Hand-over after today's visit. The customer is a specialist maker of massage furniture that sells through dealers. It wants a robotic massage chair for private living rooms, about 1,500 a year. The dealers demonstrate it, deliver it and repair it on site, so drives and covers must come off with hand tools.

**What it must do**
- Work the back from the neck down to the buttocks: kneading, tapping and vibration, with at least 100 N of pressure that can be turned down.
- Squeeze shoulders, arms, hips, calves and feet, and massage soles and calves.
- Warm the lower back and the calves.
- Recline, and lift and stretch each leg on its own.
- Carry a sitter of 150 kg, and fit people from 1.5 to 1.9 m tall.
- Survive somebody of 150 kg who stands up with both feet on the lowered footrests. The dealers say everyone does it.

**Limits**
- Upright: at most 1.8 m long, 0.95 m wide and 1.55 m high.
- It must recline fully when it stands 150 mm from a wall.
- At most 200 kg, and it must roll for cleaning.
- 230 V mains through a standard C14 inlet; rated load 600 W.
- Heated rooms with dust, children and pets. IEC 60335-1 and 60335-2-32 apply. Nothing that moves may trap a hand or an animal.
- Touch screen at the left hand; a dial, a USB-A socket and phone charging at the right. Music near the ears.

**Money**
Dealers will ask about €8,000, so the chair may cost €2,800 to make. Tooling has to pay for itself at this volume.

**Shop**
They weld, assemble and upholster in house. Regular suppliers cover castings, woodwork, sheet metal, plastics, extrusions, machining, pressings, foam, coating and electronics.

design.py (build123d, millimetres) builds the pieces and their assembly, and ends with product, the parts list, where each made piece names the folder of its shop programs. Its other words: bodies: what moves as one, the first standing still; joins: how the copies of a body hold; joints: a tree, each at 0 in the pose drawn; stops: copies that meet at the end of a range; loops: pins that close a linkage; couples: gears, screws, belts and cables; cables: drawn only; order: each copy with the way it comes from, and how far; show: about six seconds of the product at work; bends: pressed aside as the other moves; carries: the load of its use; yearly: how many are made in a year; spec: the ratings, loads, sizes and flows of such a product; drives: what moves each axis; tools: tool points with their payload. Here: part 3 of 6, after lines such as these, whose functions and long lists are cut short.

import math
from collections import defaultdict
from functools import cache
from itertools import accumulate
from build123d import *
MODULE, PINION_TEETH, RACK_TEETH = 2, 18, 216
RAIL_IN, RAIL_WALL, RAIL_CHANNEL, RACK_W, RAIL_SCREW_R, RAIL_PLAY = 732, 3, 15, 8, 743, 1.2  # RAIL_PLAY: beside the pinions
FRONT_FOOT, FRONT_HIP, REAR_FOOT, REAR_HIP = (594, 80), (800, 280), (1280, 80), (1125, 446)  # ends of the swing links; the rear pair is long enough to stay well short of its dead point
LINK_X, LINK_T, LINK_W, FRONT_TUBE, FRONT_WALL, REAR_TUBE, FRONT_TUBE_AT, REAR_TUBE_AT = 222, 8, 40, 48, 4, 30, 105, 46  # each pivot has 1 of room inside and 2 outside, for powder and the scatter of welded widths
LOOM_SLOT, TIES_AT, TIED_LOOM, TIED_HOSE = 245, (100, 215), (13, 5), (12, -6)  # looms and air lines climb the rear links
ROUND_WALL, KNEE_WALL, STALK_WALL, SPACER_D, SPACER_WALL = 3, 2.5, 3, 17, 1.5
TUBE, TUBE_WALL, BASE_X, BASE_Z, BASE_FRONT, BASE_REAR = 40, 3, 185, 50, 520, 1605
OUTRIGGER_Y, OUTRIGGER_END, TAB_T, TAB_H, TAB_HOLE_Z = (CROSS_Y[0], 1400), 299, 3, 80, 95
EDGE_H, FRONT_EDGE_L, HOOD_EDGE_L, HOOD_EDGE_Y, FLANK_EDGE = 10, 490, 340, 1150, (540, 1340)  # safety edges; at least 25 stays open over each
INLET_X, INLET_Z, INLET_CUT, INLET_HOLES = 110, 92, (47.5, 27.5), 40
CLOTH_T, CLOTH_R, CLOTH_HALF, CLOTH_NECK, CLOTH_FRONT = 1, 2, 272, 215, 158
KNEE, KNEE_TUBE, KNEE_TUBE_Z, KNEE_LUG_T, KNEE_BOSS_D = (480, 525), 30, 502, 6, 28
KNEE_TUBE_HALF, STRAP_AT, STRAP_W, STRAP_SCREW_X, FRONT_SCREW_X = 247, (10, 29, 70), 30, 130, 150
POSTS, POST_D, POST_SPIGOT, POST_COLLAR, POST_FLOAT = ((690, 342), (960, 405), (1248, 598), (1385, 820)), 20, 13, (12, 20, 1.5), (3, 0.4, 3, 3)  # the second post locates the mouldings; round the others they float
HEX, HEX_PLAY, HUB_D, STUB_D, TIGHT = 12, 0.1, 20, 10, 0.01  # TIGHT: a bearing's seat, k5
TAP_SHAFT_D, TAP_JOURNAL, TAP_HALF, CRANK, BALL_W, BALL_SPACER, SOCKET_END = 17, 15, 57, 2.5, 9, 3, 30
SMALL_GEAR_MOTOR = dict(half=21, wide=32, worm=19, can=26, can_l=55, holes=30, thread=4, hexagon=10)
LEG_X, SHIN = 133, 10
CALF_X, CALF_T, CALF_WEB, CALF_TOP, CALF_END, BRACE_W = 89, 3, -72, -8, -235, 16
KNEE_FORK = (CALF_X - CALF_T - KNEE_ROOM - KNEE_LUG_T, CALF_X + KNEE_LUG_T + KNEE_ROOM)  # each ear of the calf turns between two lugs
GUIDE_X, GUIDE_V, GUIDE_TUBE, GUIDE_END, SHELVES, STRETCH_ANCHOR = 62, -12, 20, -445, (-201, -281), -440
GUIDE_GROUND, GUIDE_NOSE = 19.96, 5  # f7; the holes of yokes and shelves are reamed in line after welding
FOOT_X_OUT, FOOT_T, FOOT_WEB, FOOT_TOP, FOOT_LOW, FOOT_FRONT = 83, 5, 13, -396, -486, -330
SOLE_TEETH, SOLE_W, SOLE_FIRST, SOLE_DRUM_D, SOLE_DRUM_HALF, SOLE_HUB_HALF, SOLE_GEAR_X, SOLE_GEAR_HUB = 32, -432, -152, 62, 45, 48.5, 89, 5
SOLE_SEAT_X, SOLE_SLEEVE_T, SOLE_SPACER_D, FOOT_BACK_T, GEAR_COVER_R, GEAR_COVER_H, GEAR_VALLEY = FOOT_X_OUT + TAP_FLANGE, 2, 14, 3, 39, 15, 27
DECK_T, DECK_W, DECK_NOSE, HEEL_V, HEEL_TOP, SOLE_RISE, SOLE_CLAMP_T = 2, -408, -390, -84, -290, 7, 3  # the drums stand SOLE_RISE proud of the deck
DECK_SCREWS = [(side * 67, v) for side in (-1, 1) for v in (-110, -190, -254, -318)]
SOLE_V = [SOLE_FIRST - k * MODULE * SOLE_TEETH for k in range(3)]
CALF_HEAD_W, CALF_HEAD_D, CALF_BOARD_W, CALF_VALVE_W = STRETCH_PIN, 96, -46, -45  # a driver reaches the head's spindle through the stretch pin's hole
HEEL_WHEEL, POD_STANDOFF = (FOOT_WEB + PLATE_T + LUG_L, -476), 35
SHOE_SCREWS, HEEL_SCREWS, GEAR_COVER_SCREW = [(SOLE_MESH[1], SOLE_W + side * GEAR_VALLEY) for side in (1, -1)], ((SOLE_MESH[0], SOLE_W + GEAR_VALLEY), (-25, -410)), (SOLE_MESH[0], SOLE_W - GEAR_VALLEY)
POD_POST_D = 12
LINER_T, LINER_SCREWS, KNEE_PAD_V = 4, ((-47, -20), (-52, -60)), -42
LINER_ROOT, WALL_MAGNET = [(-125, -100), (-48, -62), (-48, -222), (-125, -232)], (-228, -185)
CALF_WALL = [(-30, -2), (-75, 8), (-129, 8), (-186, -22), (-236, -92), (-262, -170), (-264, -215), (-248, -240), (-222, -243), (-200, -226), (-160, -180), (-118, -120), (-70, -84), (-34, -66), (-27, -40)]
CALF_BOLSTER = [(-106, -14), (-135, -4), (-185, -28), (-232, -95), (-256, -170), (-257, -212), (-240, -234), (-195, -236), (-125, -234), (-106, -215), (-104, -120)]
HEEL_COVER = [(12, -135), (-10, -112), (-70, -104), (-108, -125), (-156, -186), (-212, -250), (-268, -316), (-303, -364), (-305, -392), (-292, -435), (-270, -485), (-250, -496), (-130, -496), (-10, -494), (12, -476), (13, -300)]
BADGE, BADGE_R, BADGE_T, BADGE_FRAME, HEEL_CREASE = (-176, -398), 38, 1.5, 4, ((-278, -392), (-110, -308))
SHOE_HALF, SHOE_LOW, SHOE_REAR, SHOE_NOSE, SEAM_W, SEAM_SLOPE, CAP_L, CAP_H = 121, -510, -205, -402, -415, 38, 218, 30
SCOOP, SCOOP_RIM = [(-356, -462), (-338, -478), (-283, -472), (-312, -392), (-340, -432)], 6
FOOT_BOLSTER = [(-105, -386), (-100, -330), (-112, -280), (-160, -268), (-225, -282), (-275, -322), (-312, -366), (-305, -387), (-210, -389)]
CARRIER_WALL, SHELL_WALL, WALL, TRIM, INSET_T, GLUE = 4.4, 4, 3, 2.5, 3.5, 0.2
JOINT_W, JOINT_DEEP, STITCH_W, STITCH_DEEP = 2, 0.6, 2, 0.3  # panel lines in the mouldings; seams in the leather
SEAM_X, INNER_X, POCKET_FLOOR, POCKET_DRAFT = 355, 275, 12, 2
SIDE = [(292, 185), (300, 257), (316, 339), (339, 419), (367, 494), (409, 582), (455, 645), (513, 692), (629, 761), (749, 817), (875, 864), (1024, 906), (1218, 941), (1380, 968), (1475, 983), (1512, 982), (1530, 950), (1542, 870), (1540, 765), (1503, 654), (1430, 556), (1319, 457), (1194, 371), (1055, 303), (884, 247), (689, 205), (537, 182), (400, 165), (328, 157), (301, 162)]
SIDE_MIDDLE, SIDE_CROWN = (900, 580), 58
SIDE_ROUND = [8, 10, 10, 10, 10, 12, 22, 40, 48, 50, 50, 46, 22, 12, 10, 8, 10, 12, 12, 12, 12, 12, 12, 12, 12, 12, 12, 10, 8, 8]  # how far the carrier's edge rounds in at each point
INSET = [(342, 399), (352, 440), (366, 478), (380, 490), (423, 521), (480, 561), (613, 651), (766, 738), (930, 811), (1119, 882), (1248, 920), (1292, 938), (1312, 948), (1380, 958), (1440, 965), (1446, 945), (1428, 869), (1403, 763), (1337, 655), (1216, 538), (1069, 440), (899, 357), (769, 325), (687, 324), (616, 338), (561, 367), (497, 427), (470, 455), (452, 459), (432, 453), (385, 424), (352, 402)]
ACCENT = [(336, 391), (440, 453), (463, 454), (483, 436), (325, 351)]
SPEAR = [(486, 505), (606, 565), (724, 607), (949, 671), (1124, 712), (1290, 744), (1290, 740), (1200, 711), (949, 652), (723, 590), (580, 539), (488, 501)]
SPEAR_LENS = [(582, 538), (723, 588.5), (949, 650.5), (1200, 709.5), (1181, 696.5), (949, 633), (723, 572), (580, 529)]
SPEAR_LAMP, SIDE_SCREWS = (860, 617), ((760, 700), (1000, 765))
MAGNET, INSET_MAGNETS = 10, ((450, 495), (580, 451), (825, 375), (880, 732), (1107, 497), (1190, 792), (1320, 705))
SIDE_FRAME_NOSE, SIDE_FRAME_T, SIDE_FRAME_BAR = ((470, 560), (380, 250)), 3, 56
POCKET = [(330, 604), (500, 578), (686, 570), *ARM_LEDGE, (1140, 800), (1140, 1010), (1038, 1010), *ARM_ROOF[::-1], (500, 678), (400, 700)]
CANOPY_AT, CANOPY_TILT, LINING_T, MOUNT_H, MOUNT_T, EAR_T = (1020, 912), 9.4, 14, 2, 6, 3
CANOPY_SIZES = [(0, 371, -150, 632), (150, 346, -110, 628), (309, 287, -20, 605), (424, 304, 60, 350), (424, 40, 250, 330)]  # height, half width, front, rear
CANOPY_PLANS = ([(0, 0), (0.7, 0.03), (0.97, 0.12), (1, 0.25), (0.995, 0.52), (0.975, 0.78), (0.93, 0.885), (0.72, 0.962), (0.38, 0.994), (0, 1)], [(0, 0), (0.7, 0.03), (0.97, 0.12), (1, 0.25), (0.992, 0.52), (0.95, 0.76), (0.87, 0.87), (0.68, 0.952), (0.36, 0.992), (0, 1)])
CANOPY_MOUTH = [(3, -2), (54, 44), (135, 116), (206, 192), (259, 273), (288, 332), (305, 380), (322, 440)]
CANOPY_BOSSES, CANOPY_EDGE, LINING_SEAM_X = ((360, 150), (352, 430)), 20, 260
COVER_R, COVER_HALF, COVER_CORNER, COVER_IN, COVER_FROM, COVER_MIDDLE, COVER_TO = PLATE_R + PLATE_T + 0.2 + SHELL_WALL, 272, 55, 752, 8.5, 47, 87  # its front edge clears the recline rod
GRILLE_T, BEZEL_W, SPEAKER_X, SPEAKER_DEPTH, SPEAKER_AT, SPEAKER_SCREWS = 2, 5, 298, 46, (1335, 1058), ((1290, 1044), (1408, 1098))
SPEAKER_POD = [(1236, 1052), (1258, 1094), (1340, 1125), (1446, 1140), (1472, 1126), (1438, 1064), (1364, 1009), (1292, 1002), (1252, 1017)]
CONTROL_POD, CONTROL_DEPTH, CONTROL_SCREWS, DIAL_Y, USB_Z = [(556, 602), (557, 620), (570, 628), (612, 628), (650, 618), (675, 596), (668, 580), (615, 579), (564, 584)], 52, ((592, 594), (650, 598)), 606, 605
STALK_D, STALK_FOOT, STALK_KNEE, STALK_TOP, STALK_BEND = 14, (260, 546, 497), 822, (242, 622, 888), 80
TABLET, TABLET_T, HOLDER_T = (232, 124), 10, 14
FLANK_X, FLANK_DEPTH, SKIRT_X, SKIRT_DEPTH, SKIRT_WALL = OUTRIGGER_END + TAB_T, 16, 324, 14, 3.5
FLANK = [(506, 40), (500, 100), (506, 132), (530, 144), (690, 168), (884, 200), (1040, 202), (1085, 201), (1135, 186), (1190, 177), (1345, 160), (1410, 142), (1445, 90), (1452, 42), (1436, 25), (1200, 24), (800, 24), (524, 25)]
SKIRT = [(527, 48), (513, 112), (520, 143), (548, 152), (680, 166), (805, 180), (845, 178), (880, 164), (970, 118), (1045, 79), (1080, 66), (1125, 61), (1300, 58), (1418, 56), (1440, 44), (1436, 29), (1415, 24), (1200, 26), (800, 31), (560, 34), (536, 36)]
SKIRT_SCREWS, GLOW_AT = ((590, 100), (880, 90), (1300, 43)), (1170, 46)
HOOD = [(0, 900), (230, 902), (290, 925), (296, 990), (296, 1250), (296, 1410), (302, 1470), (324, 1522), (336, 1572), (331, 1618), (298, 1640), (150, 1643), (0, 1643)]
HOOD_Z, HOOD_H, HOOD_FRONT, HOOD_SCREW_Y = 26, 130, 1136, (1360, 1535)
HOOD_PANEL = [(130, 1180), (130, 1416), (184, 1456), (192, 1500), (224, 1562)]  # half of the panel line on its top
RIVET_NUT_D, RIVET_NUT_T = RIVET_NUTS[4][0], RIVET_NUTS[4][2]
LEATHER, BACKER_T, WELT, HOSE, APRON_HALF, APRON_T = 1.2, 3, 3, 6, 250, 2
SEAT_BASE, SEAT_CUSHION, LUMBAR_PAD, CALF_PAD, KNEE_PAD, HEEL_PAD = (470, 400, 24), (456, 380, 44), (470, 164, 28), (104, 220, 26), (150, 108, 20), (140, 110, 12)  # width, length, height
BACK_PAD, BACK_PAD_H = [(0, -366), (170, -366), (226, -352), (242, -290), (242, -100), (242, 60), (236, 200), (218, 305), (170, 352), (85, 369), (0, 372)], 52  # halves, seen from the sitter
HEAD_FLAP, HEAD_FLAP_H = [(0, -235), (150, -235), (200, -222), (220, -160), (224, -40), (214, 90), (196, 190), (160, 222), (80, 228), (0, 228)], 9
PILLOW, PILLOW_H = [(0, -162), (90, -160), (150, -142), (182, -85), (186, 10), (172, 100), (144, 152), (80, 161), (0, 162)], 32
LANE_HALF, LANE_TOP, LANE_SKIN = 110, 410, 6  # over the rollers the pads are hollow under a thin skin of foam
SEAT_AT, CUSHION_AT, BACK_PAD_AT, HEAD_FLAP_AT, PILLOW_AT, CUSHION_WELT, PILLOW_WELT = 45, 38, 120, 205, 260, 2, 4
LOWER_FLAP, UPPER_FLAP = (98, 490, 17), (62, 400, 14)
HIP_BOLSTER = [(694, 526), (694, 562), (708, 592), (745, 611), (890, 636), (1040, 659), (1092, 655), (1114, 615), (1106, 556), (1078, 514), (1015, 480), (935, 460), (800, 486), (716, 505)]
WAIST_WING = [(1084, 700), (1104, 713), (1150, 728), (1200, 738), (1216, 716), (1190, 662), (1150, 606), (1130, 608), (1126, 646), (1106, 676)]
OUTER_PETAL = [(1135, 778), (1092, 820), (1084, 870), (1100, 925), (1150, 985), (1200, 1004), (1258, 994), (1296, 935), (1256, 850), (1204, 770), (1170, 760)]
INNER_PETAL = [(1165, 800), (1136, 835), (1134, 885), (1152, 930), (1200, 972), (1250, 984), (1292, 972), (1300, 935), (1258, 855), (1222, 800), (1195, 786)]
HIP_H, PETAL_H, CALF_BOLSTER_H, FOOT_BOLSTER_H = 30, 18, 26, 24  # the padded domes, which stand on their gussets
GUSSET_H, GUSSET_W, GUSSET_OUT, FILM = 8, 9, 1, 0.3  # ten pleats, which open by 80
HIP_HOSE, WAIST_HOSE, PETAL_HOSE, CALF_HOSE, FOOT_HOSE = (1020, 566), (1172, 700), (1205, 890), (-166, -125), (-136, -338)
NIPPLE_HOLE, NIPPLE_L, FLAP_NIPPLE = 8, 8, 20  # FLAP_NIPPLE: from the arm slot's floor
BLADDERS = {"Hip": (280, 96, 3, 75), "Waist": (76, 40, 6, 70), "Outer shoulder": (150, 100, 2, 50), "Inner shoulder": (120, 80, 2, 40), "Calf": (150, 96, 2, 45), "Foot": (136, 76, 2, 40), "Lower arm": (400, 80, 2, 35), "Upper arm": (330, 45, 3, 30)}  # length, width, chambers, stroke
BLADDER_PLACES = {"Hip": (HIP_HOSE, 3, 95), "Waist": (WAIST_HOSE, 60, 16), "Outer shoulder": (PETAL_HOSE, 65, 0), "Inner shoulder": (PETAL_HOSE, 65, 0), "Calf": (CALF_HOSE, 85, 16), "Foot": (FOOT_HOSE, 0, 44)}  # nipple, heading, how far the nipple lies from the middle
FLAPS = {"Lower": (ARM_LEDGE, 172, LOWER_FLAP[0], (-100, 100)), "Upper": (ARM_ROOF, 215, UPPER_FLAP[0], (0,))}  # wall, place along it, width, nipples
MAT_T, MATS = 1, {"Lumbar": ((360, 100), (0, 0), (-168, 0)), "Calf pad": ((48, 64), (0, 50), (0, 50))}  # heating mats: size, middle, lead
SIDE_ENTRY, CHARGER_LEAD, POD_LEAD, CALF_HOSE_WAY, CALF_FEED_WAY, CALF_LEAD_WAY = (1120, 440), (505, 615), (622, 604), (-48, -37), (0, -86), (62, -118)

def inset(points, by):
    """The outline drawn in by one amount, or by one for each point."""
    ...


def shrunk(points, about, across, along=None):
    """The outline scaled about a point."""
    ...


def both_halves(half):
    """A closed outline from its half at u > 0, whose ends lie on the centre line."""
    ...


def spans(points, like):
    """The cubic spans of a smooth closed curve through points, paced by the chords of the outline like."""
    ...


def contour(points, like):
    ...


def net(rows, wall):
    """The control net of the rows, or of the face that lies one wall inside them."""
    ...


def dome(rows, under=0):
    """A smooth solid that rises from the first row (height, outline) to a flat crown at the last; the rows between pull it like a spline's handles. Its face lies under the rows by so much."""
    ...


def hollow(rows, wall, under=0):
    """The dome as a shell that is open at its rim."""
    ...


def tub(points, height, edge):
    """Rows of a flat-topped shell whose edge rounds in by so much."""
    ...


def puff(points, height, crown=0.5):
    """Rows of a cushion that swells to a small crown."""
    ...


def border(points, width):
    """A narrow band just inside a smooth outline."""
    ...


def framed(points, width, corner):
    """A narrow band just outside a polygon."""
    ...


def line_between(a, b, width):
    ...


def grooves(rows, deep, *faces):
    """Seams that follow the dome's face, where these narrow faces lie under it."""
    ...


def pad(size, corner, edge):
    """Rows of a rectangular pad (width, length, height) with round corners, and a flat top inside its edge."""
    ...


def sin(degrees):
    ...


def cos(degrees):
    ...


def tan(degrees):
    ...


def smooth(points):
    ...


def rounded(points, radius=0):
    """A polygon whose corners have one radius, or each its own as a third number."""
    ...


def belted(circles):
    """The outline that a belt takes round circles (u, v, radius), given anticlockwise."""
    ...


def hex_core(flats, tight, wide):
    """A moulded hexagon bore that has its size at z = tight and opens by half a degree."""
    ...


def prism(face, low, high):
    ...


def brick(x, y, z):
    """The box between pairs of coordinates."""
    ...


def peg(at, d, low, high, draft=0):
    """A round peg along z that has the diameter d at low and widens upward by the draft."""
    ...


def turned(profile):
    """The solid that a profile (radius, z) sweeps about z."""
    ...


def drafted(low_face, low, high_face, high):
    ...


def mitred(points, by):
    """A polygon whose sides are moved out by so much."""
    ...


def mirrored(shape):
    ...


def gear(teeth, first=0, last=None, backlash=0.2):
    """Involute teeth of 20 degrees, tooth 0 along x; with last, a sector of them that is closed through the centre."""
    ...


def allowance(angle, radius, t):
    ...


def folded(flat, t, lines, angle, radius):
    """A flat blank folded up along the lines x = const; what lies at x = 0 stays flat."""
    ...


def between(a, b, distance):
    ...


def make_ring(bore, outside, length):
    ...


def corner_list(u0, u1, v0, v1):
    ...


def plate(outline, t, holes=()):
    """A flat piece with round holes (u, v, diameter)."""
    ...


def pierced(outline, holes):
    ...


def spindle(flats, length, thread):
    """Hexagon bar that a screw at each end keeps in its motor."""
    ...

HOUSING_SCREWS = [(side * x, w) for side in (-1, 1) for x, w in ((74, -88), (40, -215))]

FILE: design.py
DECK_FOLD = HEEL_V - SOLE_V[1] - DECK_T + allowance(90, DECK_T, DECK_T) / 2


def deck_screws(d):
    return [(v - SOLE_V[1], x, d) for x, v in DECK_SCREWS]


def deck_blank():
    """A window for each drum; the rear end folds up as the heel's rest."""
    inner, front, top = FOOT_X_OUT - FOOT_T, FOOT_FRONT - SOLE_V[1] - 1, DECK_FOLD + allowance(90, DECK_T, DECK_T) / 2 + HEEL_TOP - DECK_W - DECK_T
    half = [(DECK_NOSE - SOLE_V[1], 32, 30), (front - 32, 80, 30), (front, 100, 3), (front, inner, 0), (top, inner, 8)]
    windows = [rounded(corner_list(v - SOLE_V[1] - 24, v - SOLE_V[1] + 24, -SOLE_DRUM_HALF - 3.5, SOLE_DRUM_HALF + 3.5), 2).outer_wire() for v in SOLE_V]
    return pierced(rounded(half + [(u, -v, r) for u, v, r in half[::-1]]).make_holes(windows), deck_screws(3.4))


def make_sole_deck():
    with BuildPart() as deck:
        add(folded(deck_blank(), DECK_T, [DECK_FOLD], 90, DECK_T))
    return deck.part


SOLE_HEX, SOLE_ENDS = SMALL_GEAR_MOTOR["hexagon"], (-SOLE_GEAR_X - SOLE_GEAR_HUB - 0.2, SOLE_SEAT_X + SOLE_SLEEVE_T + 0.2)
SOLE_JOURNAL, SOLE_SHOULDER = TAP_JOURNAL + 0.04, 17.5  # gear and sleeve turn in flanged bearings F6802


def make_sole_shaft():
    length = SOLE_ENDS[1] - SOLE_ENDS[0]
    with BuildPart() as shaft:
        add(spindle(SOLE_HEX, length, 4))
        add(turned([(0, 0), (SOLE_HEX / 2 - 0.5, 0), (SOLE_HEX / 2 + 1.5, 2), (SOLE_HEX / 2 + 1.5, length - 2), (SOLE_HEX / 2 - 0.5, length), (0, length)]), mode=Mode.INTERSECT)
    return shaft.part


def make_sole_spacer():
    return make_ring(SOLE_SPACER_D - 2, SOLE_SPACER_D, SOLE_SEAT_X - FOOT_T - SOLE_HUB_HALF - 0.6)


def sole_journal(shoulder, top):
    """A hub from its seat in the bearing, which ends at the shoulder, up to top; and its hexagon bore."""
    r, end = SOLE_JOURNAL / 2, shoulder - FOOT_T
    hub = turned([(0, end), (r - 0.4, end), (r, end + 0.4), (r, shoulder), (SOLE_SHOULDER / 2, shoulder), (SOLE_SHOULDER / 2 + 0.1, 0.1), (SOLE_SHOULDER / 2, top), (0, top)])
    return hub, hex_core(SOLE_HEX + HEX_PLAY, top, end)


def make_sole_gear():
    hub, bore = sole_journal(SOLE_SEAT_X - SOLE_GEAR_X, SOLE_GEAR_HUB)
    with BuildPart() as wheel:
        extrude(gear(SOLE_TEETH), RACK_W)
        add(peg((0, 0), MODULE * SOLE_TEETH - 13, 3, RACK_W, 2), mode=Mode.SUBTRACT)
        add(hub)
        add(bore, mode=Mode.SUBTRACT)
    return wheel.part


def make_sole_sleeve():
    hub, bore = sole_journal(0, SOLE_SLEEVE_T)
    with BuildPart() as sleeve:
        add(hub)
        add(bore, mode=Mode.SUBTRACT)
    return sleeve.part


def lobes(under):
    """Six round ribs round a drum."""
    return [((SOLE_DRUM_D / 2 - under - (0, 3, 7, 3)[k % 4]) * cos(15 * k), (SOLE_DRUM_D / 2 - under - (0, 3, 7, 3)[k % 4]) * sin(15 * k)) for k in range(24)]


def drum_bore(side):
    return hex_core(SOLE_HEX + HEX_PLAY, 0, side * SOLE_HUB_HALF)


def make_sole_roller():
    """One drum for the foot's whole width, cored from both ends up to a web; its bore opens toward each end and leads the shaft in."""
    with BuildPart() as roller:
        for side in (-1, 1):
            add(drafted(smooth(lobes(0)), 0, smooth(lobes(0.6)), side * SOLE_DRUM_HALF))
            add(drafted(smooth(lobes(3.6)), side * 1.5, smooth(lobes(3)), side * SOLE_DRUM_HALF), mode=Mode.SUBTRACT)
        add(turned([(0, -SOLE_HUB_HALF), (8, -SOLE_HUB_HALF), (8.5, 0), (8, SOLE_HUB_HALF), (0, SOLE_HUB_HALF)]))
        add([drum_bore(side) for side in (-1, 1)], mode=Mode.SUBTRACT)
    return roller.part


def gear_train(r):
    """The outline that lies so far round the axes of the sole's gears."""
    return belted([(SOLE_V[-1], SOLE_W, r), (SOLE_V[0], SOLE_W, r)])


def gear_cover_body(under):
    return drafted(gear_train(GEAR_COVER_R - under), 0, gear_train(GEAR_COVER_R - under - 0.3), GEAR_COVER_H - under)


def make_sole_gear_cover():
    """Shuts the gears in, outside the foot's well; three posts locate it."""
    flipped = lambda v, w: (v, 2 * SOLE_W - w)
    walls, hollows = wells([flipped(*GEAR_COVER_SCREW)], 0, GEAR_COVER_H, 8.2, 4.5, TRIM, 0.6)
    with BuildPart() as lid:
        add(gear_cover_body(0))
        add(gear_cover_body(TRIM), mode=Mode.SUBTRACT)
        add(walls)
        add([*hollows, *(peg(flipped(*at), POD_POST_D + 0.6, GEAR_COVER_H - TRIM, GEAR_COVER_H) for at in (*SHOE_SCREWS, HEEL_SCREWS[0]))], mode=Mode.SUBTRACT)
    return lid.part


KNOB_D, KNOB_R, KNOB_RISE, CALF_HEAD_V = 28, 30, 8, CALF_WEB - 22
CALF_OUTPUT = [CALF_WEB + CALF_T + 3, CALF_WEB + CALF_T + SMALL_GEAR_MOTOR["wide"] - 3]  # the ends of the motor's hollow output


def knobs(d):
    return [Solid.make_sphere(d / 2, Plane((side * KNOB_R, 0, KNOB_RISE)), angle1=0) + Solid.make_cone(d / 2 + 0.3, d / 2, KNOB_RISE + WALL, Plane((side * KNOB_R, 0, -WALL))) for side in (-1, 1)]


def make_calf_head():
    """A disc with two hollow knobs; its face lies on z = 0, and the hub points to -z and bears on the motor's output."""
    end = CALF_HEAD_V - CALF_OUTPUT[0] + 0.2
    with BuildPart() as head:
        add([peg((0, 0), CALF_HEAD_D, -WALL, 0), *knobs(KNOB_D), peg((0, 0), 14.8, end, -WALL, 2)])
        add([*knobs(KNOB_D - 2 * WALL), hex_core(SOLE_HEX + HEX_PLAY, -WALL, end), peg((0, 0), 4.5, -WALL, 0)], mode=Mode.SUBTRACT)
    return head.part


def make_calf_spindle():
    return spindle(SOLE_HEX, CALF_OUTPUT[1] + 0.5 - CALF_HEAD_V - WALL, 4)


SOLE_FIELD, SOLE_HEM = (2 * MODULE * SOLE_TEETH + 62, 2 * SOLE_DRUM_HALF + 22), corner_list(FOOT_FRONT - SOLE_V[1], HEEL_V - 14 - SOLE_V[1], 7 - FOOT_X_OUT, FOOT_X_OUT - 7)


def sole_field(more):
    return rounded(corner_list(-SOLE_FIELD[0] / 2 - more, SOLE_FIELD[0] / 2 + more, -SOLE_FIELD[1] / 2 - more, SOLE_FIELD[1] / 2 + more), 12 + more)


def sole_hump(out):
    """The room of the drums under the cloth, or what lies so far outside it."""
    return drafted(sole_field(0.4 * out), out, sole_field(0.4 * out - SOLE_RISE - 0.5), SOLE_RISE + 0.5 + out)


def make_sole_cloth():
    """A slick cloth over the drums; its hem is clamped to the deck all round."""
    with BuildPart() as cloth:
        extrude(pierced(rounded(SOLE_HEM), deck_screws(4.4)), CLOTH_T)
        add(sole_hump(CLOTH_T))
        add(sole_hump(0), mode=Mode.SUBTRACT)
    return cloth.part


def make_sole_clamp():
    return plate(rounded(SOLE_HEM, 3).make_holes([sole_field(2).outer_wire()]), SOLE_CLAMP_T, deck_screws(4.6))


# ---------------------------------------------------------------- shells: each is drawn with its pull along +z
def shell(rows, wall, inside=(), outside=(), cored=(), keep=None, under=0):
    """A moulded shell. inside: its bosses and wells; outside: what is cut from its face; cored: what is cut from behind; keep: the outline that an overlay is trimmed to."""
    with BuildPart() as moulding:
        add(hollow(rows, wall, under))
        if keep:
            add(keep, mode=Mode.INTERSECT)
        if inside:
            add(inside)
        if outside or cored:
            add([*outside, *cored], mode=Mode.SUBTRACT)
    return moulding.part

def clipped(rows, wall, solids):
    """Features that end inside the wall of a shell."""
    middle = dome(rows, wall / 2)
    below = Solid.extrude(middle.faces().sort_by(Axis.Z)[0], (0, 0, -50))
    return [piece for solid in solids for piece in (solid & (middle + below if solid.bounding_box().min.Z < rows[0][0] - 0.01 else middle)).solids()]


def bosses(spots, low, high):
    """Bosses for 4.2 tapping screws from low up to a wall at high, and their pilot holes."""
    return [peg(at, 8, low, high + 1, 0.6) for at in spots], [peg(at, 3.6, low, high, -0.55) for at in spots]


def sockets(rows, under, spots, d, bore, low):
    """Bosses that are cored from low right up to the wall, whose middle lies so far under the rows."""
    middle = dome(rows, under)
    return [((peg(at, d, low, 70, 0.55) - peg(at, bore, low, 70, -0.55)) & middle).solid() for at in spots]


def wells(spots, floor, top, d, hole, wall=WALL, draft=2):
    """Screw wells whose underside is at floor: their walls, and their hollows with the screw's hole."""
    return [peg(at, d + 2 * wall, floor, top, draft) for at in spots], [cut for at in spots for cut in (peg(at, d, floor + wall, top + 10, draft), peg(at, hole, floor - 1, floor + wall + 1))]


def post_wells(floor, top, d, pin):
    """The wells round the side posts, each with its float."""
    each = [wells([at], floor, top, d + more, pin + more) for at, more in zip(POSTS, POST_FLOAT)]
    return [wall for walls, _ in each for wall in walls], [cut for _, hollows in each for cut in hollows]


SIDE_ROWS = [(h * SIDE_CROWN, shrunk(SIDE, SIDE_MIDDLE, k)) for h, k in ((0, 1), (0.52, 0.985), (0.97, 0.85), (1, 0.5), (1, 0.25))]


def side_shell():
    walls, hollows = post_wells(SIDE_FRAME_T, 70, POST_COLLAR[1] + 0.6, POST_COLLAR[0])
    small_walls, small_hollows = wells(SIDE_SCREWS, SIDE_FRAME_T, 70, 12, 4.6, SHELL_WALL)
    return dict(rows=SIDE_ROWS, wall=SHELL_WALL, inside=clipped(SIDE_ROWS, SHELL_WALL, walls + small_walls), outside=[*hollows, *small_hollows, peg(SPEAR_LAMP, 8.2, 30, 70), *(peg(at, MAGNET + 4, 5, 70, 0.6) for at in INSET_MAGNETS)])


@cache
def make_left_side_shell():
    return shell(**side_shell())


def make_right_side_shell():
    return mirrored(make_left_side_shell())


def overlay(t, outline, over=0):
    """A trim that lies on the side shell, or so far over it. outline(by) is its edge, drawn in by so much for draft."""
    return dict(rows=SIDE_ROWS, wall=t, under=-over - t - GLUE, keep=drafted(outline(0.8), 1, outline(0), SIDE_CROWN + 10))


def side_inset():
    """It hides the side's screws, and pulls off by hand: its bosses reach through the shell, and their magnets hold on the steel side frame."""
    magnets = sockets(SIDE_ROWS, -GLUE - INSET_T / 2, INSET_MAGNETS, MAGNET + 3, MAGNET + 0.3, SIDE_FRAME_T + 0.5)
    return dict(overlay(INSET_T, lambda by: smooth(inset(INSET, by))), inside=magnets, cored=[peg(SPEAR_LAMP, 9, 50, 70, -0.6)])


@cache
def make_left_side_inset():
    return shell(**side_inset())


def make_right_side_inset():
    return mirrored(make_left_side_inset())


def spear():
    return overlay(TRIM, lambda by: rounded(mitred(SPEAR, -by)), INSET_T + GLUE)


@cache
def make_left_spear():
    return shell(**spear())


def make_right_spear():
    return mirrored(make_left_spear())


def spear_lens():
    """A light guide, fed at its middle by the lamp."""
    return overlay(TRIM, lambda by: rounded(mitred(SPEAR_LENS, -by / 4)), INSET_T + GLUE)


@cache
def make_left_spear_lens():
    return shell(**spear_lens())


def make_right_spear_lens():
    return mirrored(make_left_spear_lens())


def accent():
    return overlay(INSET_T, lambda by: rounded(mitred(ACCENT, -by), 3))


@cache
def make_left_accent():
    return shell(**accent())


def make_right_accent():
    return mirrored(make_left_accent())


CARRIER_DEPTH = SEAM_X - INNER_X
CARRIER_ROWS = tub(SIDE, CARRIER_DEPTH, SIDE_ROUND)
CARRIER_HOLES = [(*HIP_HOSE, 12), (*WAIST_HOSE, 12), (*PETAL_HOSE, 12), (*SIDE_ENTRY, 30), (*CHARGER_LEAD, 12), (*POD_LEAD, 14), *((*at, 4.6) for at in CONTROL_SCREWS)]


def pocket(grow, floor):
    """The arm slot, open toward the sitter."""
    top = CARRIER_DEPTH + 10
    return drafted(rounded(mitred(POCKET, grow), 8), floor, rounded(mitred(POCKET, grow + (top - floor) * tan(POCKET_DRAFT)), 8), top)


def carrier():
    """Left and right have the same holes, so that they are mirror images."""
    walls, hollows = post_wells(0, CARRIER_DEPTH, POST_D + 1, POST_SPIGOT)
    pegs, pilots = bosses(SIDE_SCREWS, 0, POCKET_FLOOR - 2.2)
    notch = drafted(rounded(corner_list(-10, 10, -7, 7)), -1, rounded(corner_list(-9, 9, -6, 6)), POCKET_FLOOR + FLAP_NIPPLE + 9)  # for an arm cell's nipple
    pilots += [notch.moved(Plane((*between(*wall, middle + aside), 0), x_dir=Vector(wall[1]) - Vector(wall[0]), z_dir=(0, 0, 1)).location) for wall, middle, _, nipples in FLAPS.values() for aside in nipples]
    holes = [peg((y, z), d, 1, CARRIER_DEPTH + 1, 0.3 * (d > 5)) for y, z, d in CARRIER_HOLES]
    return dict(rows=CARRIER_ROWS, wall=CARRIER_WALL, inside=[*clipped(CARRIER_ROWS, CARRIER_WALL, [pocket(WALL, POCKET_FLOOR - SHELL_WALL), *walls]), *pegs], outside=[pocket(0, POCKET_FLOOR), *hollows, *holes], cored=pilots)


@cache
def make_right_carrier():
    return shell(**carrier())


def make_left_carrier():
    return mirrored(make_right_carrier())


CANOPY_ROWS = [(h, both_halves([(half * u, front + (rear - front) * v) for u, v in CANOPY_PLANS[k > 1]])) for k, (h, half, front, rear) in enumerate(CANOPY_SIZES)]


def mouth(back):
    """All that lies in front of the canopy's rim, moved back by so much."""
    edge = Edge.make_spline([(-400, s + back, h) for s, h in CANOPY_MOUTH])
    ends = [edge @ 1, Vector(-400, -200, CANOPY_MOUTH[-1][1]), Vector(-400, -200, CANOPY_MOUTH[0][1]), edge @ 0]
    return Solid.extrude(Face(Wire([edge, *(Edge.make_line(a, b) for a, b in zip(ends, ends[1:]))])), (800, 0, 0))


def canopy_screws():
    return [(side * x, s) for x, s in CANOPY_BOSSES for side in (-1, 1)]


def canopy():
    foot = MOUNT_H + MOUNT_T
    return dict(rows=CANOPY_ROWS, wall=SHELL_WALL, inside=clipped(CANOPY_ROWS, SHELL_WALL, [peg(at, 8, foot, 130, 0.6) for at in canopy_screws()]), outside=[mouth(CANOPY_EDGE)], cored=[peg(at, 3.6, foot, foot + 26, -0.55) for at in canopy_screws()])


def make_canopy():
    return shell(**canopy())


def canopy_lining():
    seams = [dome(CANOPY_ROWS, SHELL_WALL + LINING_T - 1.5) & brick((side * LINING_SEAM_X - 2, side * LINING_SEAM_X + 2), (200, 700), (1, 450)) for side in (-1, 1)]
    return dict(rows=CANOPY_ROWS, wall=LINING_T, under=SHELL_WALL + GLUE, outside=[mouth(CANOPY_EDGE)], cored=[brick((-400, 400), (-200, 700), (-1, MOUNT_H + MOUNT_T + 1)), *seams, *(peg(at, 14, 0, 140, 0.6) for at in canopy_screws())])


def make_canopy_lining():
    return shell(**canopy_lining())


def canopy_edge():
    """The padded roll round the canopy's mouth."""
    return dict(rows=CANOPY_ROWS, wall=LINING_T + SHELL_WALL + 6, under=-3, keep=mouth(CANOPY_EDGE), outside=[mouth(-2)])


def make_canopy_edge():
    return shell(**canopy_edge())


def cover_body(under, first, last, inner):
    """The back cover's solid between two angles of the track; the track's centre is the origin and the cover's middle looks up."""
    r, half = COVER_R - under, COVER_HALF - under
    section = rounded([(-half - (COVER_IN - inner) * tan(4), inner, 0), (half + (COVER_IN - inner) * tan(4), inner, 0), (half - (r - COVER_IN) * tan(4), r, COVER_CORNER - under), (-half + (r - COVER_IN) * tan(4), r, COVER_CORNER - under)])
    return Solid.revolve(section.moved(Rot(90 + first - COVER_MIDDLE, 0, 0)), last - first, Axis.X)


def cover_screws():
    return [Rot(turn - COVER_MIDDLE, 0, 0) * Pos(side * STRAP_SCREW_X, 0, COVER_R) for turn in STRAP_AT for side in (-1, 1)]


def back_cover_moulding():
    with BuildPart() as cover:
        add(cover_body(0, COVER_FROM, COVER_TO, COVER_IN))
        add(cover_body(SHELL_WALL, COVER_FROM - 1, COVER_TO + 1, COVER_IN - 1), mode=Mode.SUBTRACT)
        slot = lambda side, more: rounded(corner_list(side * (LINK_X - 5 - more), side * (LOOM_SLOT + more), 40 - more, 600))
        add([drafted(slot(side, 2.2), 620, slot(side, 0), COVER_R) for side in (-1, 1)], mode=Mode.SUBTRACT)  # the rear links swing in these slots
    return cover.part


def make_back_cover():
    with BuildPart() as cover:
        add(back_cover_moulding())
        with Locations(*cover_screws()):
            Hole(2.75, 2 * SHELL_WALL)
    return cover.part


SPEAKER_MIDDLE = (1385, 1072)
SPEAKER_ROWS = [(h * SPEAKER_DEPTH, shrunk(SPEAKER_POD, SPEAKER_MIDDLE, k)) for h, k in ((0, 1), (0.55, 0.98), (0.95, 0.94), (1, 0.84))]
GRILLE, SPEAKER_LIGHT, LIGHT_LEAD = shrunk(SPEAKER_POD, SPEAKER_MIDDLE, 0.8), (1340, 1056), (1369, 1061)


def speaker_pod():
    """The long bosses are cored from under the grille."""
    pegs, pilots = bosses(SPEAKER_SCREWS, 0, SPEAKER_DEPTH - WALL)[0], bosses(SPEAKER_SCREWS, 0, 15)[1]
    hollows = [peg(at, 5, 18, SPEAKER_DEPTH + 1, 0.6) for at in SPEAKER_SCREWS]
    return dict(rows=SPEAKER_ROWS, wall=WALL, inside=pegs, outside=[peg(SPEAKER_AT, 50, SPEAKER_DEPTH - 5, SPEAKER_DEPTH + 1, 1), peg(LIGHT_LEAD, 5, SPEAKER_DEPTH - 5, SPEAKER_DEPTH + 1, 1), *hollows], cored=pilots)


@cache
def make_right_speaker_pod():
    return shell(**speaker_pod())


def make_left_speaker_pod():
    return mirrored(make_right_speaker_pod())


def grille_holes():
    spots = [(SPEAKER_AT[0] + r * cos(360 * k / n), SPEAKER_AT[1] + r * sin(360 * k / n)) for r, n in ((14, 12), (21, 18), (28, 24), (35, 30)) for k in range(n)]
    return [at for at in spots if abs((at[1] - SPEAKER_LIGHT[1]) * cos(10) - (at[0] - SPEAKER_LIGHT[0]) * sin(10)) > 8]


def make_speaker_grille():
    return plate(smooth(GRILLE), GRILLE_T, [*((*at, 3) for at in grille_holes()), (*LIGHT_LEAD, 4)])


def make_speaker_bezel():
    return plate(border(GRILLE, BEZEL_W), GRILLE_T)


CONTROL_ROWS = tub(CONTROL_POD, CONTROL_DEPTH, 5)
DIAL = Plane((DIAL_Y, 628.6, 28), z_dir=(0.05, 1, 0.04)).location
USB = Plane((556, USB_Z, 26), x_dir=(0, 1, 0), z_dir=(-1, 0, 0.04)).location


def control_pod():
    pegs, pilots = bosses(CONTROL_SCREWS, 0, CONTROL_DEPTH - WALL)
    return dict(rows=CONTROL_ROWS, wall=WALL, inside=pegs, cored=pilots)


def make_control_pod():
    with BuildPart() as pod:
        add(shell(**control_pod()))
        with Locations(DIAL, USB):
            Cylinder(8, 14, mode=Mode.SUBTRACT)
    return pod.part


def stalk_path():
    """Up from its socket, then one bend toward the tablet: its turn, the way that it leans, and the two straights."""
    foot, knee, top = Vector(STALK_FOOT), Vector(*STALK_FOOT[:2], STALK_KNEE), Vector(STALK_TOP)
    turn = (top - knee).get_angle(Vector(0, 0, 1))
    cut = STALK_BEND * tan(turn / 2)
    return turn, Vector((top - knee).X, (top - knee).Y, 0).normalized(), (knee - foot).length - cut, (top - knee).length - cut


def make_stalk():
    with BuildPart() as stalk:
        with BuildLine():
            FilletPolyline((0, 0, 0), (0, 0, STALK_KNEE - STALK_FOOT[2]), Vector(STALK_TOP) - Vector(STALK_FOOT), radius=STALK_BEND)
        with BuildSketch():
            Circle(STALK_D / 2)
            Circle(STALK_D / 2 - STALK_WALL, mode=Mode.SUBTRACT)
        sweep()
    return stalk.part


STALK_WAY = (Vector(STALK_TOP) - Vector(*STALK_FOOT[:2], STALK_KNEE)).normalized()
BALL_AT, BALL_NECK, BALL_SHANK = Vector(STALK_TOP) + STALK_WAY * 10, 14, STALK_D - 2 * STALK_WALL - 0.2


def make_stalk_joint():
    """A friction ball joint: its shank is glued into the stalk and its M6 stud holds the tablet. The ball's centre is the origin."""
    with BuildPart() as joint:
        Sphere(11.5)
        add([Solid.make_cylinder(d / 2, length, Plane((0, 0, 0), z_dir=-STALK_WAY)) for d, length in ((STALK_D, 10), (BALL_SHANK, 26))])
        add(Solid.make_cylinder(STALK_D / 2 + 3, 8, Plane(-STALK_WAY * 10, z_dir=-STALK_WAY)) - Solid.make_cylinder(BALL_SHANK / 2, 8, Plane(-STALK_WAY * 10, z_dir=-STALK_WAY)), mode=Mode.SUBTRACT)
        add([Solid.make_cylinder(d / 2, length, Plane((0, 0, 0), z_dir=(0, 1, 0))) for d, length in ((18, BALL_NECK), (6, BALL_NECK + HOLDER_T + 6))])
    return joint.part


HOLDER = both_halves([(0, -60), (70, -60), (92, -56), (94, -40), (80, -30), (52, -16), (40, 5), (34, 28), (18, 41), (0, 44)])
HOLDER_ROWS = [(h * HOLDER_T, shrunk(HOLDER, (0, 0), *k)) for h, k in ((0, (1, 1)), (0.5, (0.98, 0.98)), (1, (0.7, 0.8)), (1, (0.42, 0.55)))]


def tablet_holder():
    return dict(rows=HOLDER_ROWS, wall=TRIM, inside=[peg((0, 0), 11.5, 0, HOLDER_T - 1, 0.6)], cored=[peg((0, 0), 6.7, 0, HOLDER_T + 1, -0.55)])


def make_tablet_holder():
    return shell(**tablet_holder())


FLANK_ROWS, SKIRT_ROWS = tub(FLANK, FLANK_DEPTH, 10), tub(SKIRT, SKIRT_DEPTH, 7)


def base_flank():
    pegs, pilots = bosses([(y, TAB_HOLE_Z) for y in OUTRIGGER_Y], 0, FLANK_DEPTH - WALL)
    return dict(rows=FLANK_ROWS, wall=WALL, inside=pegs, outside=[peg(at, d, 5, FLANK_DEPTH + 1) for at, d in (*((at, 4.6) for at in SKIRT_SCREWS), ((GLOW_AT[0] - 106, GLOW_AT[1]), 10))], cored=pilots)


@cache
def make_left_base_flank():
    return shell(**base_flank())


def make_right_base_flank():
    return mirrored(make_left_base_flank())


@cache
def make_left_flank_edge():
    """A safety edge, as it lies along the flank's top."""
    return shell(FLANK_ROWS, EDGE_H, keep=brick(FLANK_EDGE, (120, 260), (0.5, 9)), under=-EDGE_H - GLUE)


def make_right_flank_edge():
    return mirrored(make_left_flank_edge())


def skirt():
    pegs, pilots = bosses(SKIRT_SCREWS, FLANK_X + FLANK_DEPTH - SKIRT_X, SKIRT_DEPTH - WALL)
    return dict(rows=SKIRT_ROWS, wall=SKIRT_WALL, inside=pegs, cored=pilots)


@cache
def make_left_skirt():
    return shell(**skirt())


def make_right_skirt():
    return mirrored(make_left_skirt())


HOOD_ROWS = [(h * HOOD_H, shrunk(both_halves(HOOD), (0, 1100), across, along)) for h, across, along in ((0, 1, 1), (0.6, 0.992, 0.996), (0.8, 0.987, 0.992), (0.87, 0.95, 0.97), (0.95, 0.91, 0.945), (1, 0.8, 0.82), (1, 0.62, 0.62))]


def hood_screws():
    return [(side * BASE_X, y) for y in HOOD_SCREW_Y for side in (-1, 1)]


def base_hood():
    walls, hollows = wells(hood_screws(), BASE_Z + TUBE / 2 + RIVET_NUT_T - HOOD_Z, HOOD_H, 12, 4.6, draft=1)
    front = drafted(rounded(corner_list(-400, 400, 800, HOOD_FRONT - 5)), -1, rounded(corner_list(-400, 400, 800, HOOD_FRONT)), HOOD_H + 1)
    slots = [drafted(rounded(corner_list(side * (LINK_X - 4), side * LOOM_SLOT, 1000, REAR_FOOT[0] + 16)), 60, rounded(corner_list(side * (LINK_X - 6), side * (LOOM_SLOT + 2), 1000, REAR_FOOT[0] + 18)), HOOD_H + 1) for side in (-1, 1)]
    notch = lambda x0, x1, y0, y1, top: drafted(rounded(corner_list(x0, x1, y0, y1)), -1, rounded(corner_list(x0 + 2, x1 - 2, y0 + 2, y1 - 2)), top)
    panel = HOOD_PANEL + [(-x, y) for x, y in HOOD_PANEL[::-1]]
    line = grooves(HOOD_ROWS, JOINT_DEEP, framed(panel, JOINT_W, 6))
    return dict(rows=HOOD_ROWS, wall=WALL, inside=clipped(HOOD_ROWS, WALL, walls), outside=[front, *slots, *hollows, *line], cored=[*(notch(x, x + 130, 1000, OUTRIGGER_Y[1] + 28, 48) for x in (-330, 200)), notch(INLET_X - 32, INLET_X + 32, 1590, 1660, 88)])


def make_base_hood():
    return shell(**base_hood())


CALF_WALL_ROWS = [(0, CALF_WALL), (14, inset(CALF_WALL, 0.6)), (25, inset(CALF_WALL, 1.5)), (28, inset(CALF_WALL, 6)), (30, inset(CALF_WALL, 9)), *((34, shrunk(CALF_WALL, (-175, -88), k)) for k in (0.7, 0.4))]


def calf_wall():
    bosses_and_socket = sockets(CALF_WALL_ROWS, WALL / 2, LINER_SCREWS, 7.6, 3.6, 0) + sockets(CALF_WALL_ROWS, WALL / 2, [WALL_MAGNET], MAGNET + 3, MAGNET + 0.3, 0.5)
    return dict(rows=CALF_WALL_ROWS, wall=WALL, inside=bosses_and_socket, outside=grooves(CALF_WALL_ROWS, JOINT_DEEP, border(inset(CALF_WALL, 6), JOINT_W)))


@cache
def make_left_calf_wall():
    return shell(**calf_wall())


def make_right_calf_wall():
    return mirrored(make_left_calf_wall())


CALF_HOUSING = (2 * CALF_X - 2, CALF_TOP - CALF_END - 3, 28)
HOUSING_W, HOUSING_ROWS = (CALF_TOP + CALF_END) / 2, pad(CALF_HOUSING, 14, 8)


def calf_housing():
    pegs, pilots = bosses([(x, w - HOUSING_W) for x, w in HOUSING_SCREWS], 0, CALF_HOUSING[2] - WALL)
    return dict(rows=HOUSING_ROWS, wall=WALL, inside=pegs, outside=[peg((0, CALF_HEAD_W - HOUSING_W), CALF_HEAD_D + 4, 15, 40, 1), peg(MATS["Calf pad"][2], 8, 15, 40, 1)], cored=pilots)


def make_calf_housing():
    return shell(**calf_housing())


def shoe_plan(back=0):
    """The foot pod seen from above, its toe drawn back by so much."""
    toe = [(0, 0), (0.33, 5), (0.62, 22), (0.84, 54), (0.96, 94), (0.995, 130)]
    return both_halves([*((u * SHOE_HALF, SHOE_NOSE + v + back * (1 - v / 130)) for u, v in toe), (SHOE_HALF + 0.3, -250), (SHOE_HALF + 1.6, -170), (SHOE_HALF + 2, -120), (80, -80), (0, -70)])


SHOE_ROWS = [(w - SHOE_LOW, shoe_plan(back)) for w, back in ((SHOE_LOW, 34), (-482, 10), (-452, 50), (-418, 1), (-405, 0), (-300, 0), (-230, 0))]
SEAM = Pos(0, SHOE_NOSE, SEAM_W) * Rot(SEAM_SLOPE, 0, 0)


def shoe():
    """Drawn upright, and pulled toward the toe."""
    above = brick((-200, 200), (-100, 500), (0, 300)).moved(Pos(0, 0, -SHOE_LOW) * SEAM)
    return dict(rows=SHOE_ROWS, wall=WALL, outside=[above, brick((-200, 200), (SHOE_REAR - 25, 0), (-1, 400))])


def make_shoe():
    with BuildPart() as pod:
        add(shell(**shoe()))
        with Locations(*(Pos(0, v, w - SHOE_LOW) * Rot(0, 90, 0) for v, w in SHOE_SCREWS)):
            Cylinder(2.75, 300, mode=Mode.SUBTRACT)
    return pod.part


CAP = [(u, (v - SHOE_NOSE) / cos(SEAM_SLOPE)) for u, v in shoe_plan()]
CAP_ROWS = [(h * CAP_H, shrunk(CAP, (0, 200), *k)) for h, k in ((0, (1, 1)), (0.65, (0.99, 0.995)), (1, (0.8, 0.86)), (1, (0.45, 0.55)))]


def toe_cap():
    half = [(42, 136), (72, 178), (86, CAP_L - 6), (160, CAP_L - 6), (160, 500)]
    opening = half + [(-u, v) for u, v in half[::-1]]
    return dict(rows=CAP_ROWS, wall=WALL, outside=[drafted(rounded(opening, 14), -1, rounded(mitred(opening, 1), 14), CAP_H + 1)])


def make_toe_cap():
    return shell(**toe_cap())


def shoe_trim(outline, corner, plane):
    """A trim on the shoe, inside an outline that is seen along the plane's normal."""
    return dict(rows=SHOE_ROWS, wall=TRIM, under=-TRIM - GLUE, keep=drafted(rounded(mitred(outline, -1), corner), 0, rounded(outline, corner), 80).moved(plane.location))


TOE_FACE, SHOE_SIDE = Plane((0, SHOE_NOSE + 50, -SHOE_LOW), x_dir=(1, 0, 0), z_dir=(0, -1, 0)), Plane((60, 0, -SHOE_LOW), x_dir=(0, 1, 0), z_dir=(1, 0, 0))


def toe_trim():
    return shoe_trim([(-42, -422), (-28, -440), (28, -440), (42, -422)], 3, TOE_FACE)


def make_toe_trim():
    return shell(**toe_trim())


def shoe_scoop():
    """A rim round a sunken field; a groove behind the rim takes the glue, and holds the piece on the mould's core."""
    within = lambda by, corner: shoe_trim(mitred(SCOOP, -by), corner, SHOE_SIDE)["keep"]
    field = within(SCOOP_RIM, 4) - dome(SHOE_ROWS, JOINT_DEEP - TRIM - GLUE)
    groove = (within(2, 6) - within(4, 4)) & dome(SHOE_ROWS, -GLUE - 1)
    return dict(shoe_trim(SCOOP, 8, SHOE_SIDE), outside=[field], cored=[groove])


@cache
def make_left_shoe_scoop():
    return shell(**shoe_scoop())


def make_right_shoe_scoop():
    with BuildPart() as scoop:
        add(make_left_shoe_scoop())
        mirror(about=Plane.YZ, mode=Mode.REPLACE)
    return scoop.part


HEEL_X, HEEL_DEPTH = 95, 33
HEEL_ROWS = tub(HEEL_COVER, HEEL_DEPTH, 7)


def heel_cover():
    walls, hollows = wells(HEEL_SCREWS, FOOT_X_OUT + POD_STANDOFF - HEEL_X, HEEL_DEPTH - 1, 11, 5.5, TRIM)
    clear = drafted(rounded(corner_list(-340, SHOE_REAR - 20, -520, -200)), -1, rounded(corner_list(-340, SHOE_REAR - 21, -520, -200)), SHOE_HALF + 3 - HEEL_X)
    lines = [prism(face, HEEL_DEPTH - JOINT_DEEP, HEEL_DEPTH + 1) for face in (line_between(*HEEL_CREASE, JOINT_W), framed(pentagon(BADGE_R + BADGE_FRAME), JOINT_W, 4).moved(Pos(*BADGE)))]
    return dict(rows=HEEL_ROWS, wall=TRIM, inside=walls, outside=hollows + lines, cored=[clear])


@cache
def make_left_heel_cover():
    return shell(**heel_cover())


def make_right_heel_cover():
    return mirrored(make_left_heel_cover())


def pentagon(r):
    return [(r * k * sin(turn), r * k * cos(turn)) for turn, k in ((0, 1.1), (65, 1), (150, 1.1), (210, 1.1), (295, 1))]


def make_badge():
    return plate(rounded(pentagon(BADGE_R), 2), BADGE_T)


# ---------------------------------------------------------------- upholstery: leather on foam
# An air cell is a pleated bladder between a backer and a padded dome. The dome rides out on a gusset, which hook-and-loop tape holds on the backer; only the bladder bears pressure.
def cover(rows, quilting=lambda sunk: [], seams=()):
    with BuildPart() as leather:
        add(hollow(rows, LEATHER))
        if quilting(0):
            add(quilting(0))
            add(quilting(LEATHER), mode=Mode.SUBTRACT)
        if seams:
            add(grooves(rows, STITCH_DEEP, *seams), mode=Mode.SUBTRACT)
    return leather.part


def hems(points, *sizes):
    """Seams that run round inside an outline, each at its share of the size."""
    return [border(puff(points, 0, size)[-1][1], STITCH_W) for size in sizes]


def foam(rows, quilting=lambda sunk: [], recess=None):
    with BuildPart() as filling:
        add([dome(rows, LEATHER), *quilting(LEATHER)])
        if recess:
            add(recess, mode=Mode.SUBTRACT)
    return filling.part


def banded_foam(rows, bands=4):
    """The filling of a small cushion: the cover rounds its side, which is drawn in straight bands"""
    grid, like = net(rows, LEATHER), rows[0][1]
    tiers = [grid[:4], grid[3:]] if len(grid) == 7 else [grid]
    ring = lambda tier, t: [tuple(sum(math.comb(len(tier) - 1, k) * t ** k * (1 - t) ** (len(tier) - 1 - k) * p[axis] for k, p in enumerate(column)) for axis in range(3)) for column in zip(*tier)]
    rings = [grid[0], *(ring(tier, (step + 1) / bands) for tier in tiers for step in range(bands))]
    sides = [Face.make_bezier_surface(list(pair)) for low, high in zip(rings, rings[1:]) for pair in zip(spans(low, like), spans(high, like))]
    with BuildPart() as filling:
        add(Solid(Shell([Face(contour(rings[0], like)), *sides, Face(contour(rings[-1], like))])))
    return filling.part


def lane(rows, skin=LANE_SKIN, top=400):
    """The hollow in a pad in which the rollers work."""
    outline = lambda less: rounded(corner_list(less - LANE_HALF, LANE_HALF - less, -400, top - less), 30)
    return dome(rows, LEATHER + skin) & drafted(outline(0), -1, outline(4), 60)


def welt(rim, t):
    """Piping on a border that leaves the lane open."""
    length = max(v for _, v in rim) - 24
    return plate(smooth(inset(rim, -WELT)).make_holes([rounded(corner_list(-LANE_HALF, LANE_HALF, -length, length), 50).outer_wire()]), t)


def heated_foam(name, rows, *recesses):
    """With a bed for the heating mat right under the cover, and a way for its lead."""
    (size, middle, lead), top = MATS[name], rows[-1][0] - LEATHER
    with BuildPart() as filling:
        add(dome(rows, LEATHER))
        with BuildSketch(Plane((*middle, top - MAT_T))):
            RectangleRounded(size[0] + 1, size[1] + 1, 6)
        extrude(amount=2 * MAT_T, mode=Mode.SUBTRACT)
        add([peg(lead, 6, 0, top, 1), *recesses], mode=Mode.SUBTRACT)
    return filling.part


def quilt(points, height, sunk):
    """One raised field of the quilting on a pad's flat top."""
    return drafted(rounded(points), height - sunk, rounded(mitred(points, -7)), height - sunk + 3)


def diamonds(sunk):
    spots = [(56 * i + 28 * (j % 2), -298 + 36 * j) for j in range(4) for i in range(-3, 4) if abs(56 * i + 28 * (j % 2)) < 170]
    return [quilt([(x - 26, y), (x, y - 34), (x + 26, y), (x, y + 34)], BACK_PAD_H, sunk) for x, y in spots]


def channels(sunk):
    return [quilt(corner_list(x - 15, x + 15, -175, -114), HEAD_FLAP_H, sunk) for x in range(-160, 161, 32)]


def lumbar_channels(sunk):
    return [quilt(corner_list(x - 29, x + 29, -52, 52), LUMBAR_PAD[2], sunk) for x in range(-150, 151, 60)]


SEAT_BASE_ROWS, SEAT_CUSHION_ROWS, LUMBAR_ROWS, BACK_ROWS = pad(SEAT_BASE, 30, 16), pad(SEAT_CUSHION, 30, 100), pad(LUMBAR_PAD, 30, 24), tub(both_halves(BACK_PAD), BACK_PAD_H, 18)
FLAP_ROWS, PILLOW_ROWS, CALF_PAD_ROWS, KNEE_PAD_ROWS, HEEL_PAD_ROWS = tub(both_halves(HEAD_FLAP), HEAD_FLAP_H, 10), puff(both_halves(PILLOW), PILLOW_H, 0.6), pad(CALF_PAD, 24, 26), pad(KNEE_PAD, 16, 14), pad(HEEL_PAD, 16, 12)
LOWER_FLAP_ROWS, UPPER_FLAP_ROWS = pad(LOWER_FLAP, 28, 30), pad(UPPER_FLAP, 22, 20)
HIP_ROWS, WAIST_ROWS, OUTER_PETAL_ROWS, INNER_PETAL_ROWS = puff(HIP_BOLSTER, HIP_H), puff(WAIST_WING, PETAL_H, 0.4), puff(OUTER_PETAL, PETAL_H), puff(INNER_PETAL, PETAL_H, 0.4)
CALF_BOLSTER_ROWS, FOOT_BOLSTER_ROWS = puff(CALF_BOLSTER, CALF_BOLSTER_H, 0.4), puff(FOOT_BOLSTER, FOOT_BOLSTER_H, 0.4)

def backer(points, holes=()):
    """The plate behind an air cell; its edge stands out as the welt."""
    return plate(smooth(inset(points, -WELT)), BACKER_T, holes)


CELL_ROWS = {"Hip": HIP_ROWS, "Waist": WAIST_ROWS, "Outer shoulder": OUTER_PETAL_ROWS, "Inner shoulder": INNER_PETAL_ROWS, "Calf": CALF_BOLSTER_ROWS, "Foot": FOOT_BOLSTER_ROWS, "Lower arm": LOWER_FLAP_ROWS, "Upper arm": UPPER_FLAP_ROWS}


def make_gusset(name):
    rim = CELL_ROWS[name][0][1]
    with BuildPart() as gusset:
        with BuildSketch():
            add(smooth(inset(rim, -GUSSET_OUT)))
            add(smooth(inset(rim, GUSSET_W - GUSSET_OUT)), mode=Mode.SUBTRACT)
        extrude(amount=GUSSET_H)
    return gusset.part


def bladder_nipples(name):
    return [(along, -aside) for aside, along in flap_nipples(name.split()[0])] if name.endswith("arm") else [(BLADDER_PLACES[name][2], 0)]


def make_bladder(name):
    """Flat chambers, welded to each other round a slot, drawn vented. The outer shoulder's has a socket that passes the air on to the inner one."""
    length, width, chambers, _ = BLADDERS[name]
    pitch, end = (GUSSET_H + FILM) / chambers, -BACKER_T - NIPPLE_L
    slab = lambda less, low, high: prism(rounded(corner_list(less - length / 2, length / 2 - less, less - width / 2, width / 2 - less), max(0.4 * width - less, 2)), low, high)
    sockets = bladder_nipples(name) * (name == "Outer shoulder")
    with BuildPart() as bladder:
        add([slab(0.35 * width, 0, GUSSET_H), *(slab(0, k * pitch, (k + 1) * pitch - FILM) for k in range(chambers))])
        add([turned([(0, 0), (1.9, 0), (1.9, end + 3), (2.4, end + 3), (1.8, end), (0, end)]).moved(Pos(*at)) for at in bladder_nipples(name)] + [peg(at, 7, GUSSET_H, GUSSET_H + PETAL_H - 2) for at in sockets])
        add([slab(0.35 * width + 3, FILM, GUSSET_H - FILM), *(slab(3, k * pitch + FILM, (k + 1) * pitch - 2 * FILM) for k in range(chambers))], mode=Mode.SUBTRACT)
        add([peg(at, 2.6, end, 2 * FILM) for at in bladder_nipples(name)] + [peg(at, 4.8, GUSSET_H - 2 * FILM, GUSSET_H + PETAL_H) for at in sockets], mode=Mode.SUBTRACT)
    return bladder.part


def make_cell_foam(name):
    """Of a right-hand cell, or of an arm's."""
    with BuildPart() as filling:
        add(banded_foam(CELL_ROWS[name]))
        if name == "Outer shoulder":
            add(peg(PETAL_HOSE, NIPPLE_HOLE + 1, 0, PETAL_H, -0.6), mode=Mode.SUBTRACT)
    return filling.part


def make_left_cell_foam(name):
    return mirrored(make_cell_foam(name))


def make_seat_base_cover():
    return cover(SEAT_BASE_ROWS)


def make_seat_base_foam():
    return foam(SEAT_BASE_ROWS, recess=lane(SEAT_BASE_ROWS))


def make_seat_cushion_cover():
    return cover(SEAT_CUSHION_ROWS)


def make_seat_cushion_foam():
    return foam(SEAT_CUSHION_ROWS, recess=lane(SEAT_CUSHION_ROWS, 2 * LANE_SKIN))


def make_seat_cushion_welt():
    return welt(SEAT_CUSHION_ROWS[0][1], CUSHION_WELT)


def make_lumbar_cover():
    return cover(LUMBAR_ROWS, lumbar_channels)


def make_lumbar_foam():
    return heated_foam("Lumbar", LUMBAR_ROWS, lane(LUMBAR_ROWS, LANE_SKIN + MAT_T))


def make_back_pad_cover():
    return cover(BACK_ROWS, diamonds, hems(both_halves(BACK_PAD), 0.93))


def make_back_pad_foam():
    return foam(BACK_ROWS, diamonds, lane(BACK_ROWS, top=LANE_TOP - BACK_PAD_AT))


def make_head_flap_cover():
    return cover(FLAP_ROWS, channels, hems(both_halves(HEAD_FLAP), 0.93))


def make_head_flap_foam():
    return foam(FLAP_ROWS, channels)


def make_pillow_cover():
    return cover(PILLOW_ROWS, seams=hems(both_halves(PILLOW), 0.9))


def make_pillow_foam():
    return foam(PILLOW_ROWS, recess=lane(PILLOW_ROWS))


def make_pillow_welt():
    return welt(both_halves(PILLOW), PILLOW_WELT)


def make_calf_pad_cover():
    return cover(CALF_PAD_ROWS)


def knob_room(more):
    """The calf head turns in it, under a slip cloth and a thin skin of foam."""
    rise, r = CALF_WEB - CALF_HOUSING[2] - CALF_HEAD_V + KNOB_RISE, KNOB_D / 2 + 0.5 + more
    section = rounded([(0, 0, 0), (KNOB_R + r + 0.5, 0, 0), (KNOB_R + r, rise + r, r), (0, rise + r, 0)])
    return Solid.revolve(section.moved(Rot(X=90)), 360, Axis.Z).moved(Pos(0, CALF_HEAD_W - HOUSING_W))


def make_calf_cloth():
    """The knobs slide on it, and never touch the foam."""
    with BuildPart() as cloth:
        add(knob_room(CLOTH_T))
        add(knob_room(0), mode=Mode.SUBTRACT)
    return cloth.part


def make_calf_pad_foam():
    return heated_foam("Calf pad", CALF_PAD_ROWS, knob_room(CLOTH_T))


def make_knee_pad_cover():
    return cover(KNEE_PAD_ROWS)


def make_knee_pad_foam():
    with BuildPart() as filling:
        add(banded_foam(KNEE_PAD_ROWS))
        add([brick((side * (GUIDE_X - 15), side * KNEE_PAD[0]), (GUIDE_V - KNEE_PAD_V - 15, GUIDE_V - KNEE_PAD_V + 15), (0, GUIDE_NOSE + 1)) for side in (-1, 1)], mode=Mode.SUBTRACT)
    return filling.part


def make_heel_pad_cover():
    return cover(HEEL_PAD_ROWS)


def make_heel_pad_foam():
    return banded_foam(HEEL_PAD_ROWS)


def make_seat_apron():
    """Hangs over the knee tube; the knee lugs pass through its slots."""
    low, top = KNEE_TUBE_Z - KNEE_TUBE / 2, KNEE_TUBE_Z + KNEE_TUBE / 2
    with BuildPart() as apron:
        with BuildSketch():
            add(rounded(corner_list(-APRON_HALF, APRON_HALF, low, top + 10), 3))
            with Locations(*((s * LEG_X + k * (sum(KNEE_FORK) + KNEE_LUG_T) / 2, low) for s in (-1, 1) for k in (-1, 1))):
                RectangleRounded(KNEE_FORK[1] - KNEE_FORK[0] + KNEE_LUG_T + 8, 2 * KNEE_TUBE + 2, 2, mode=Mode.SUBTRACT)
        extrude(amount=APRON_T)
    return apron.part


def flap_nipples(name):
    _, _, width, nipples = FLAPS[name]
    return [(flap_middle(width) - FLAP_NIPPLE, along) for along in nipples]
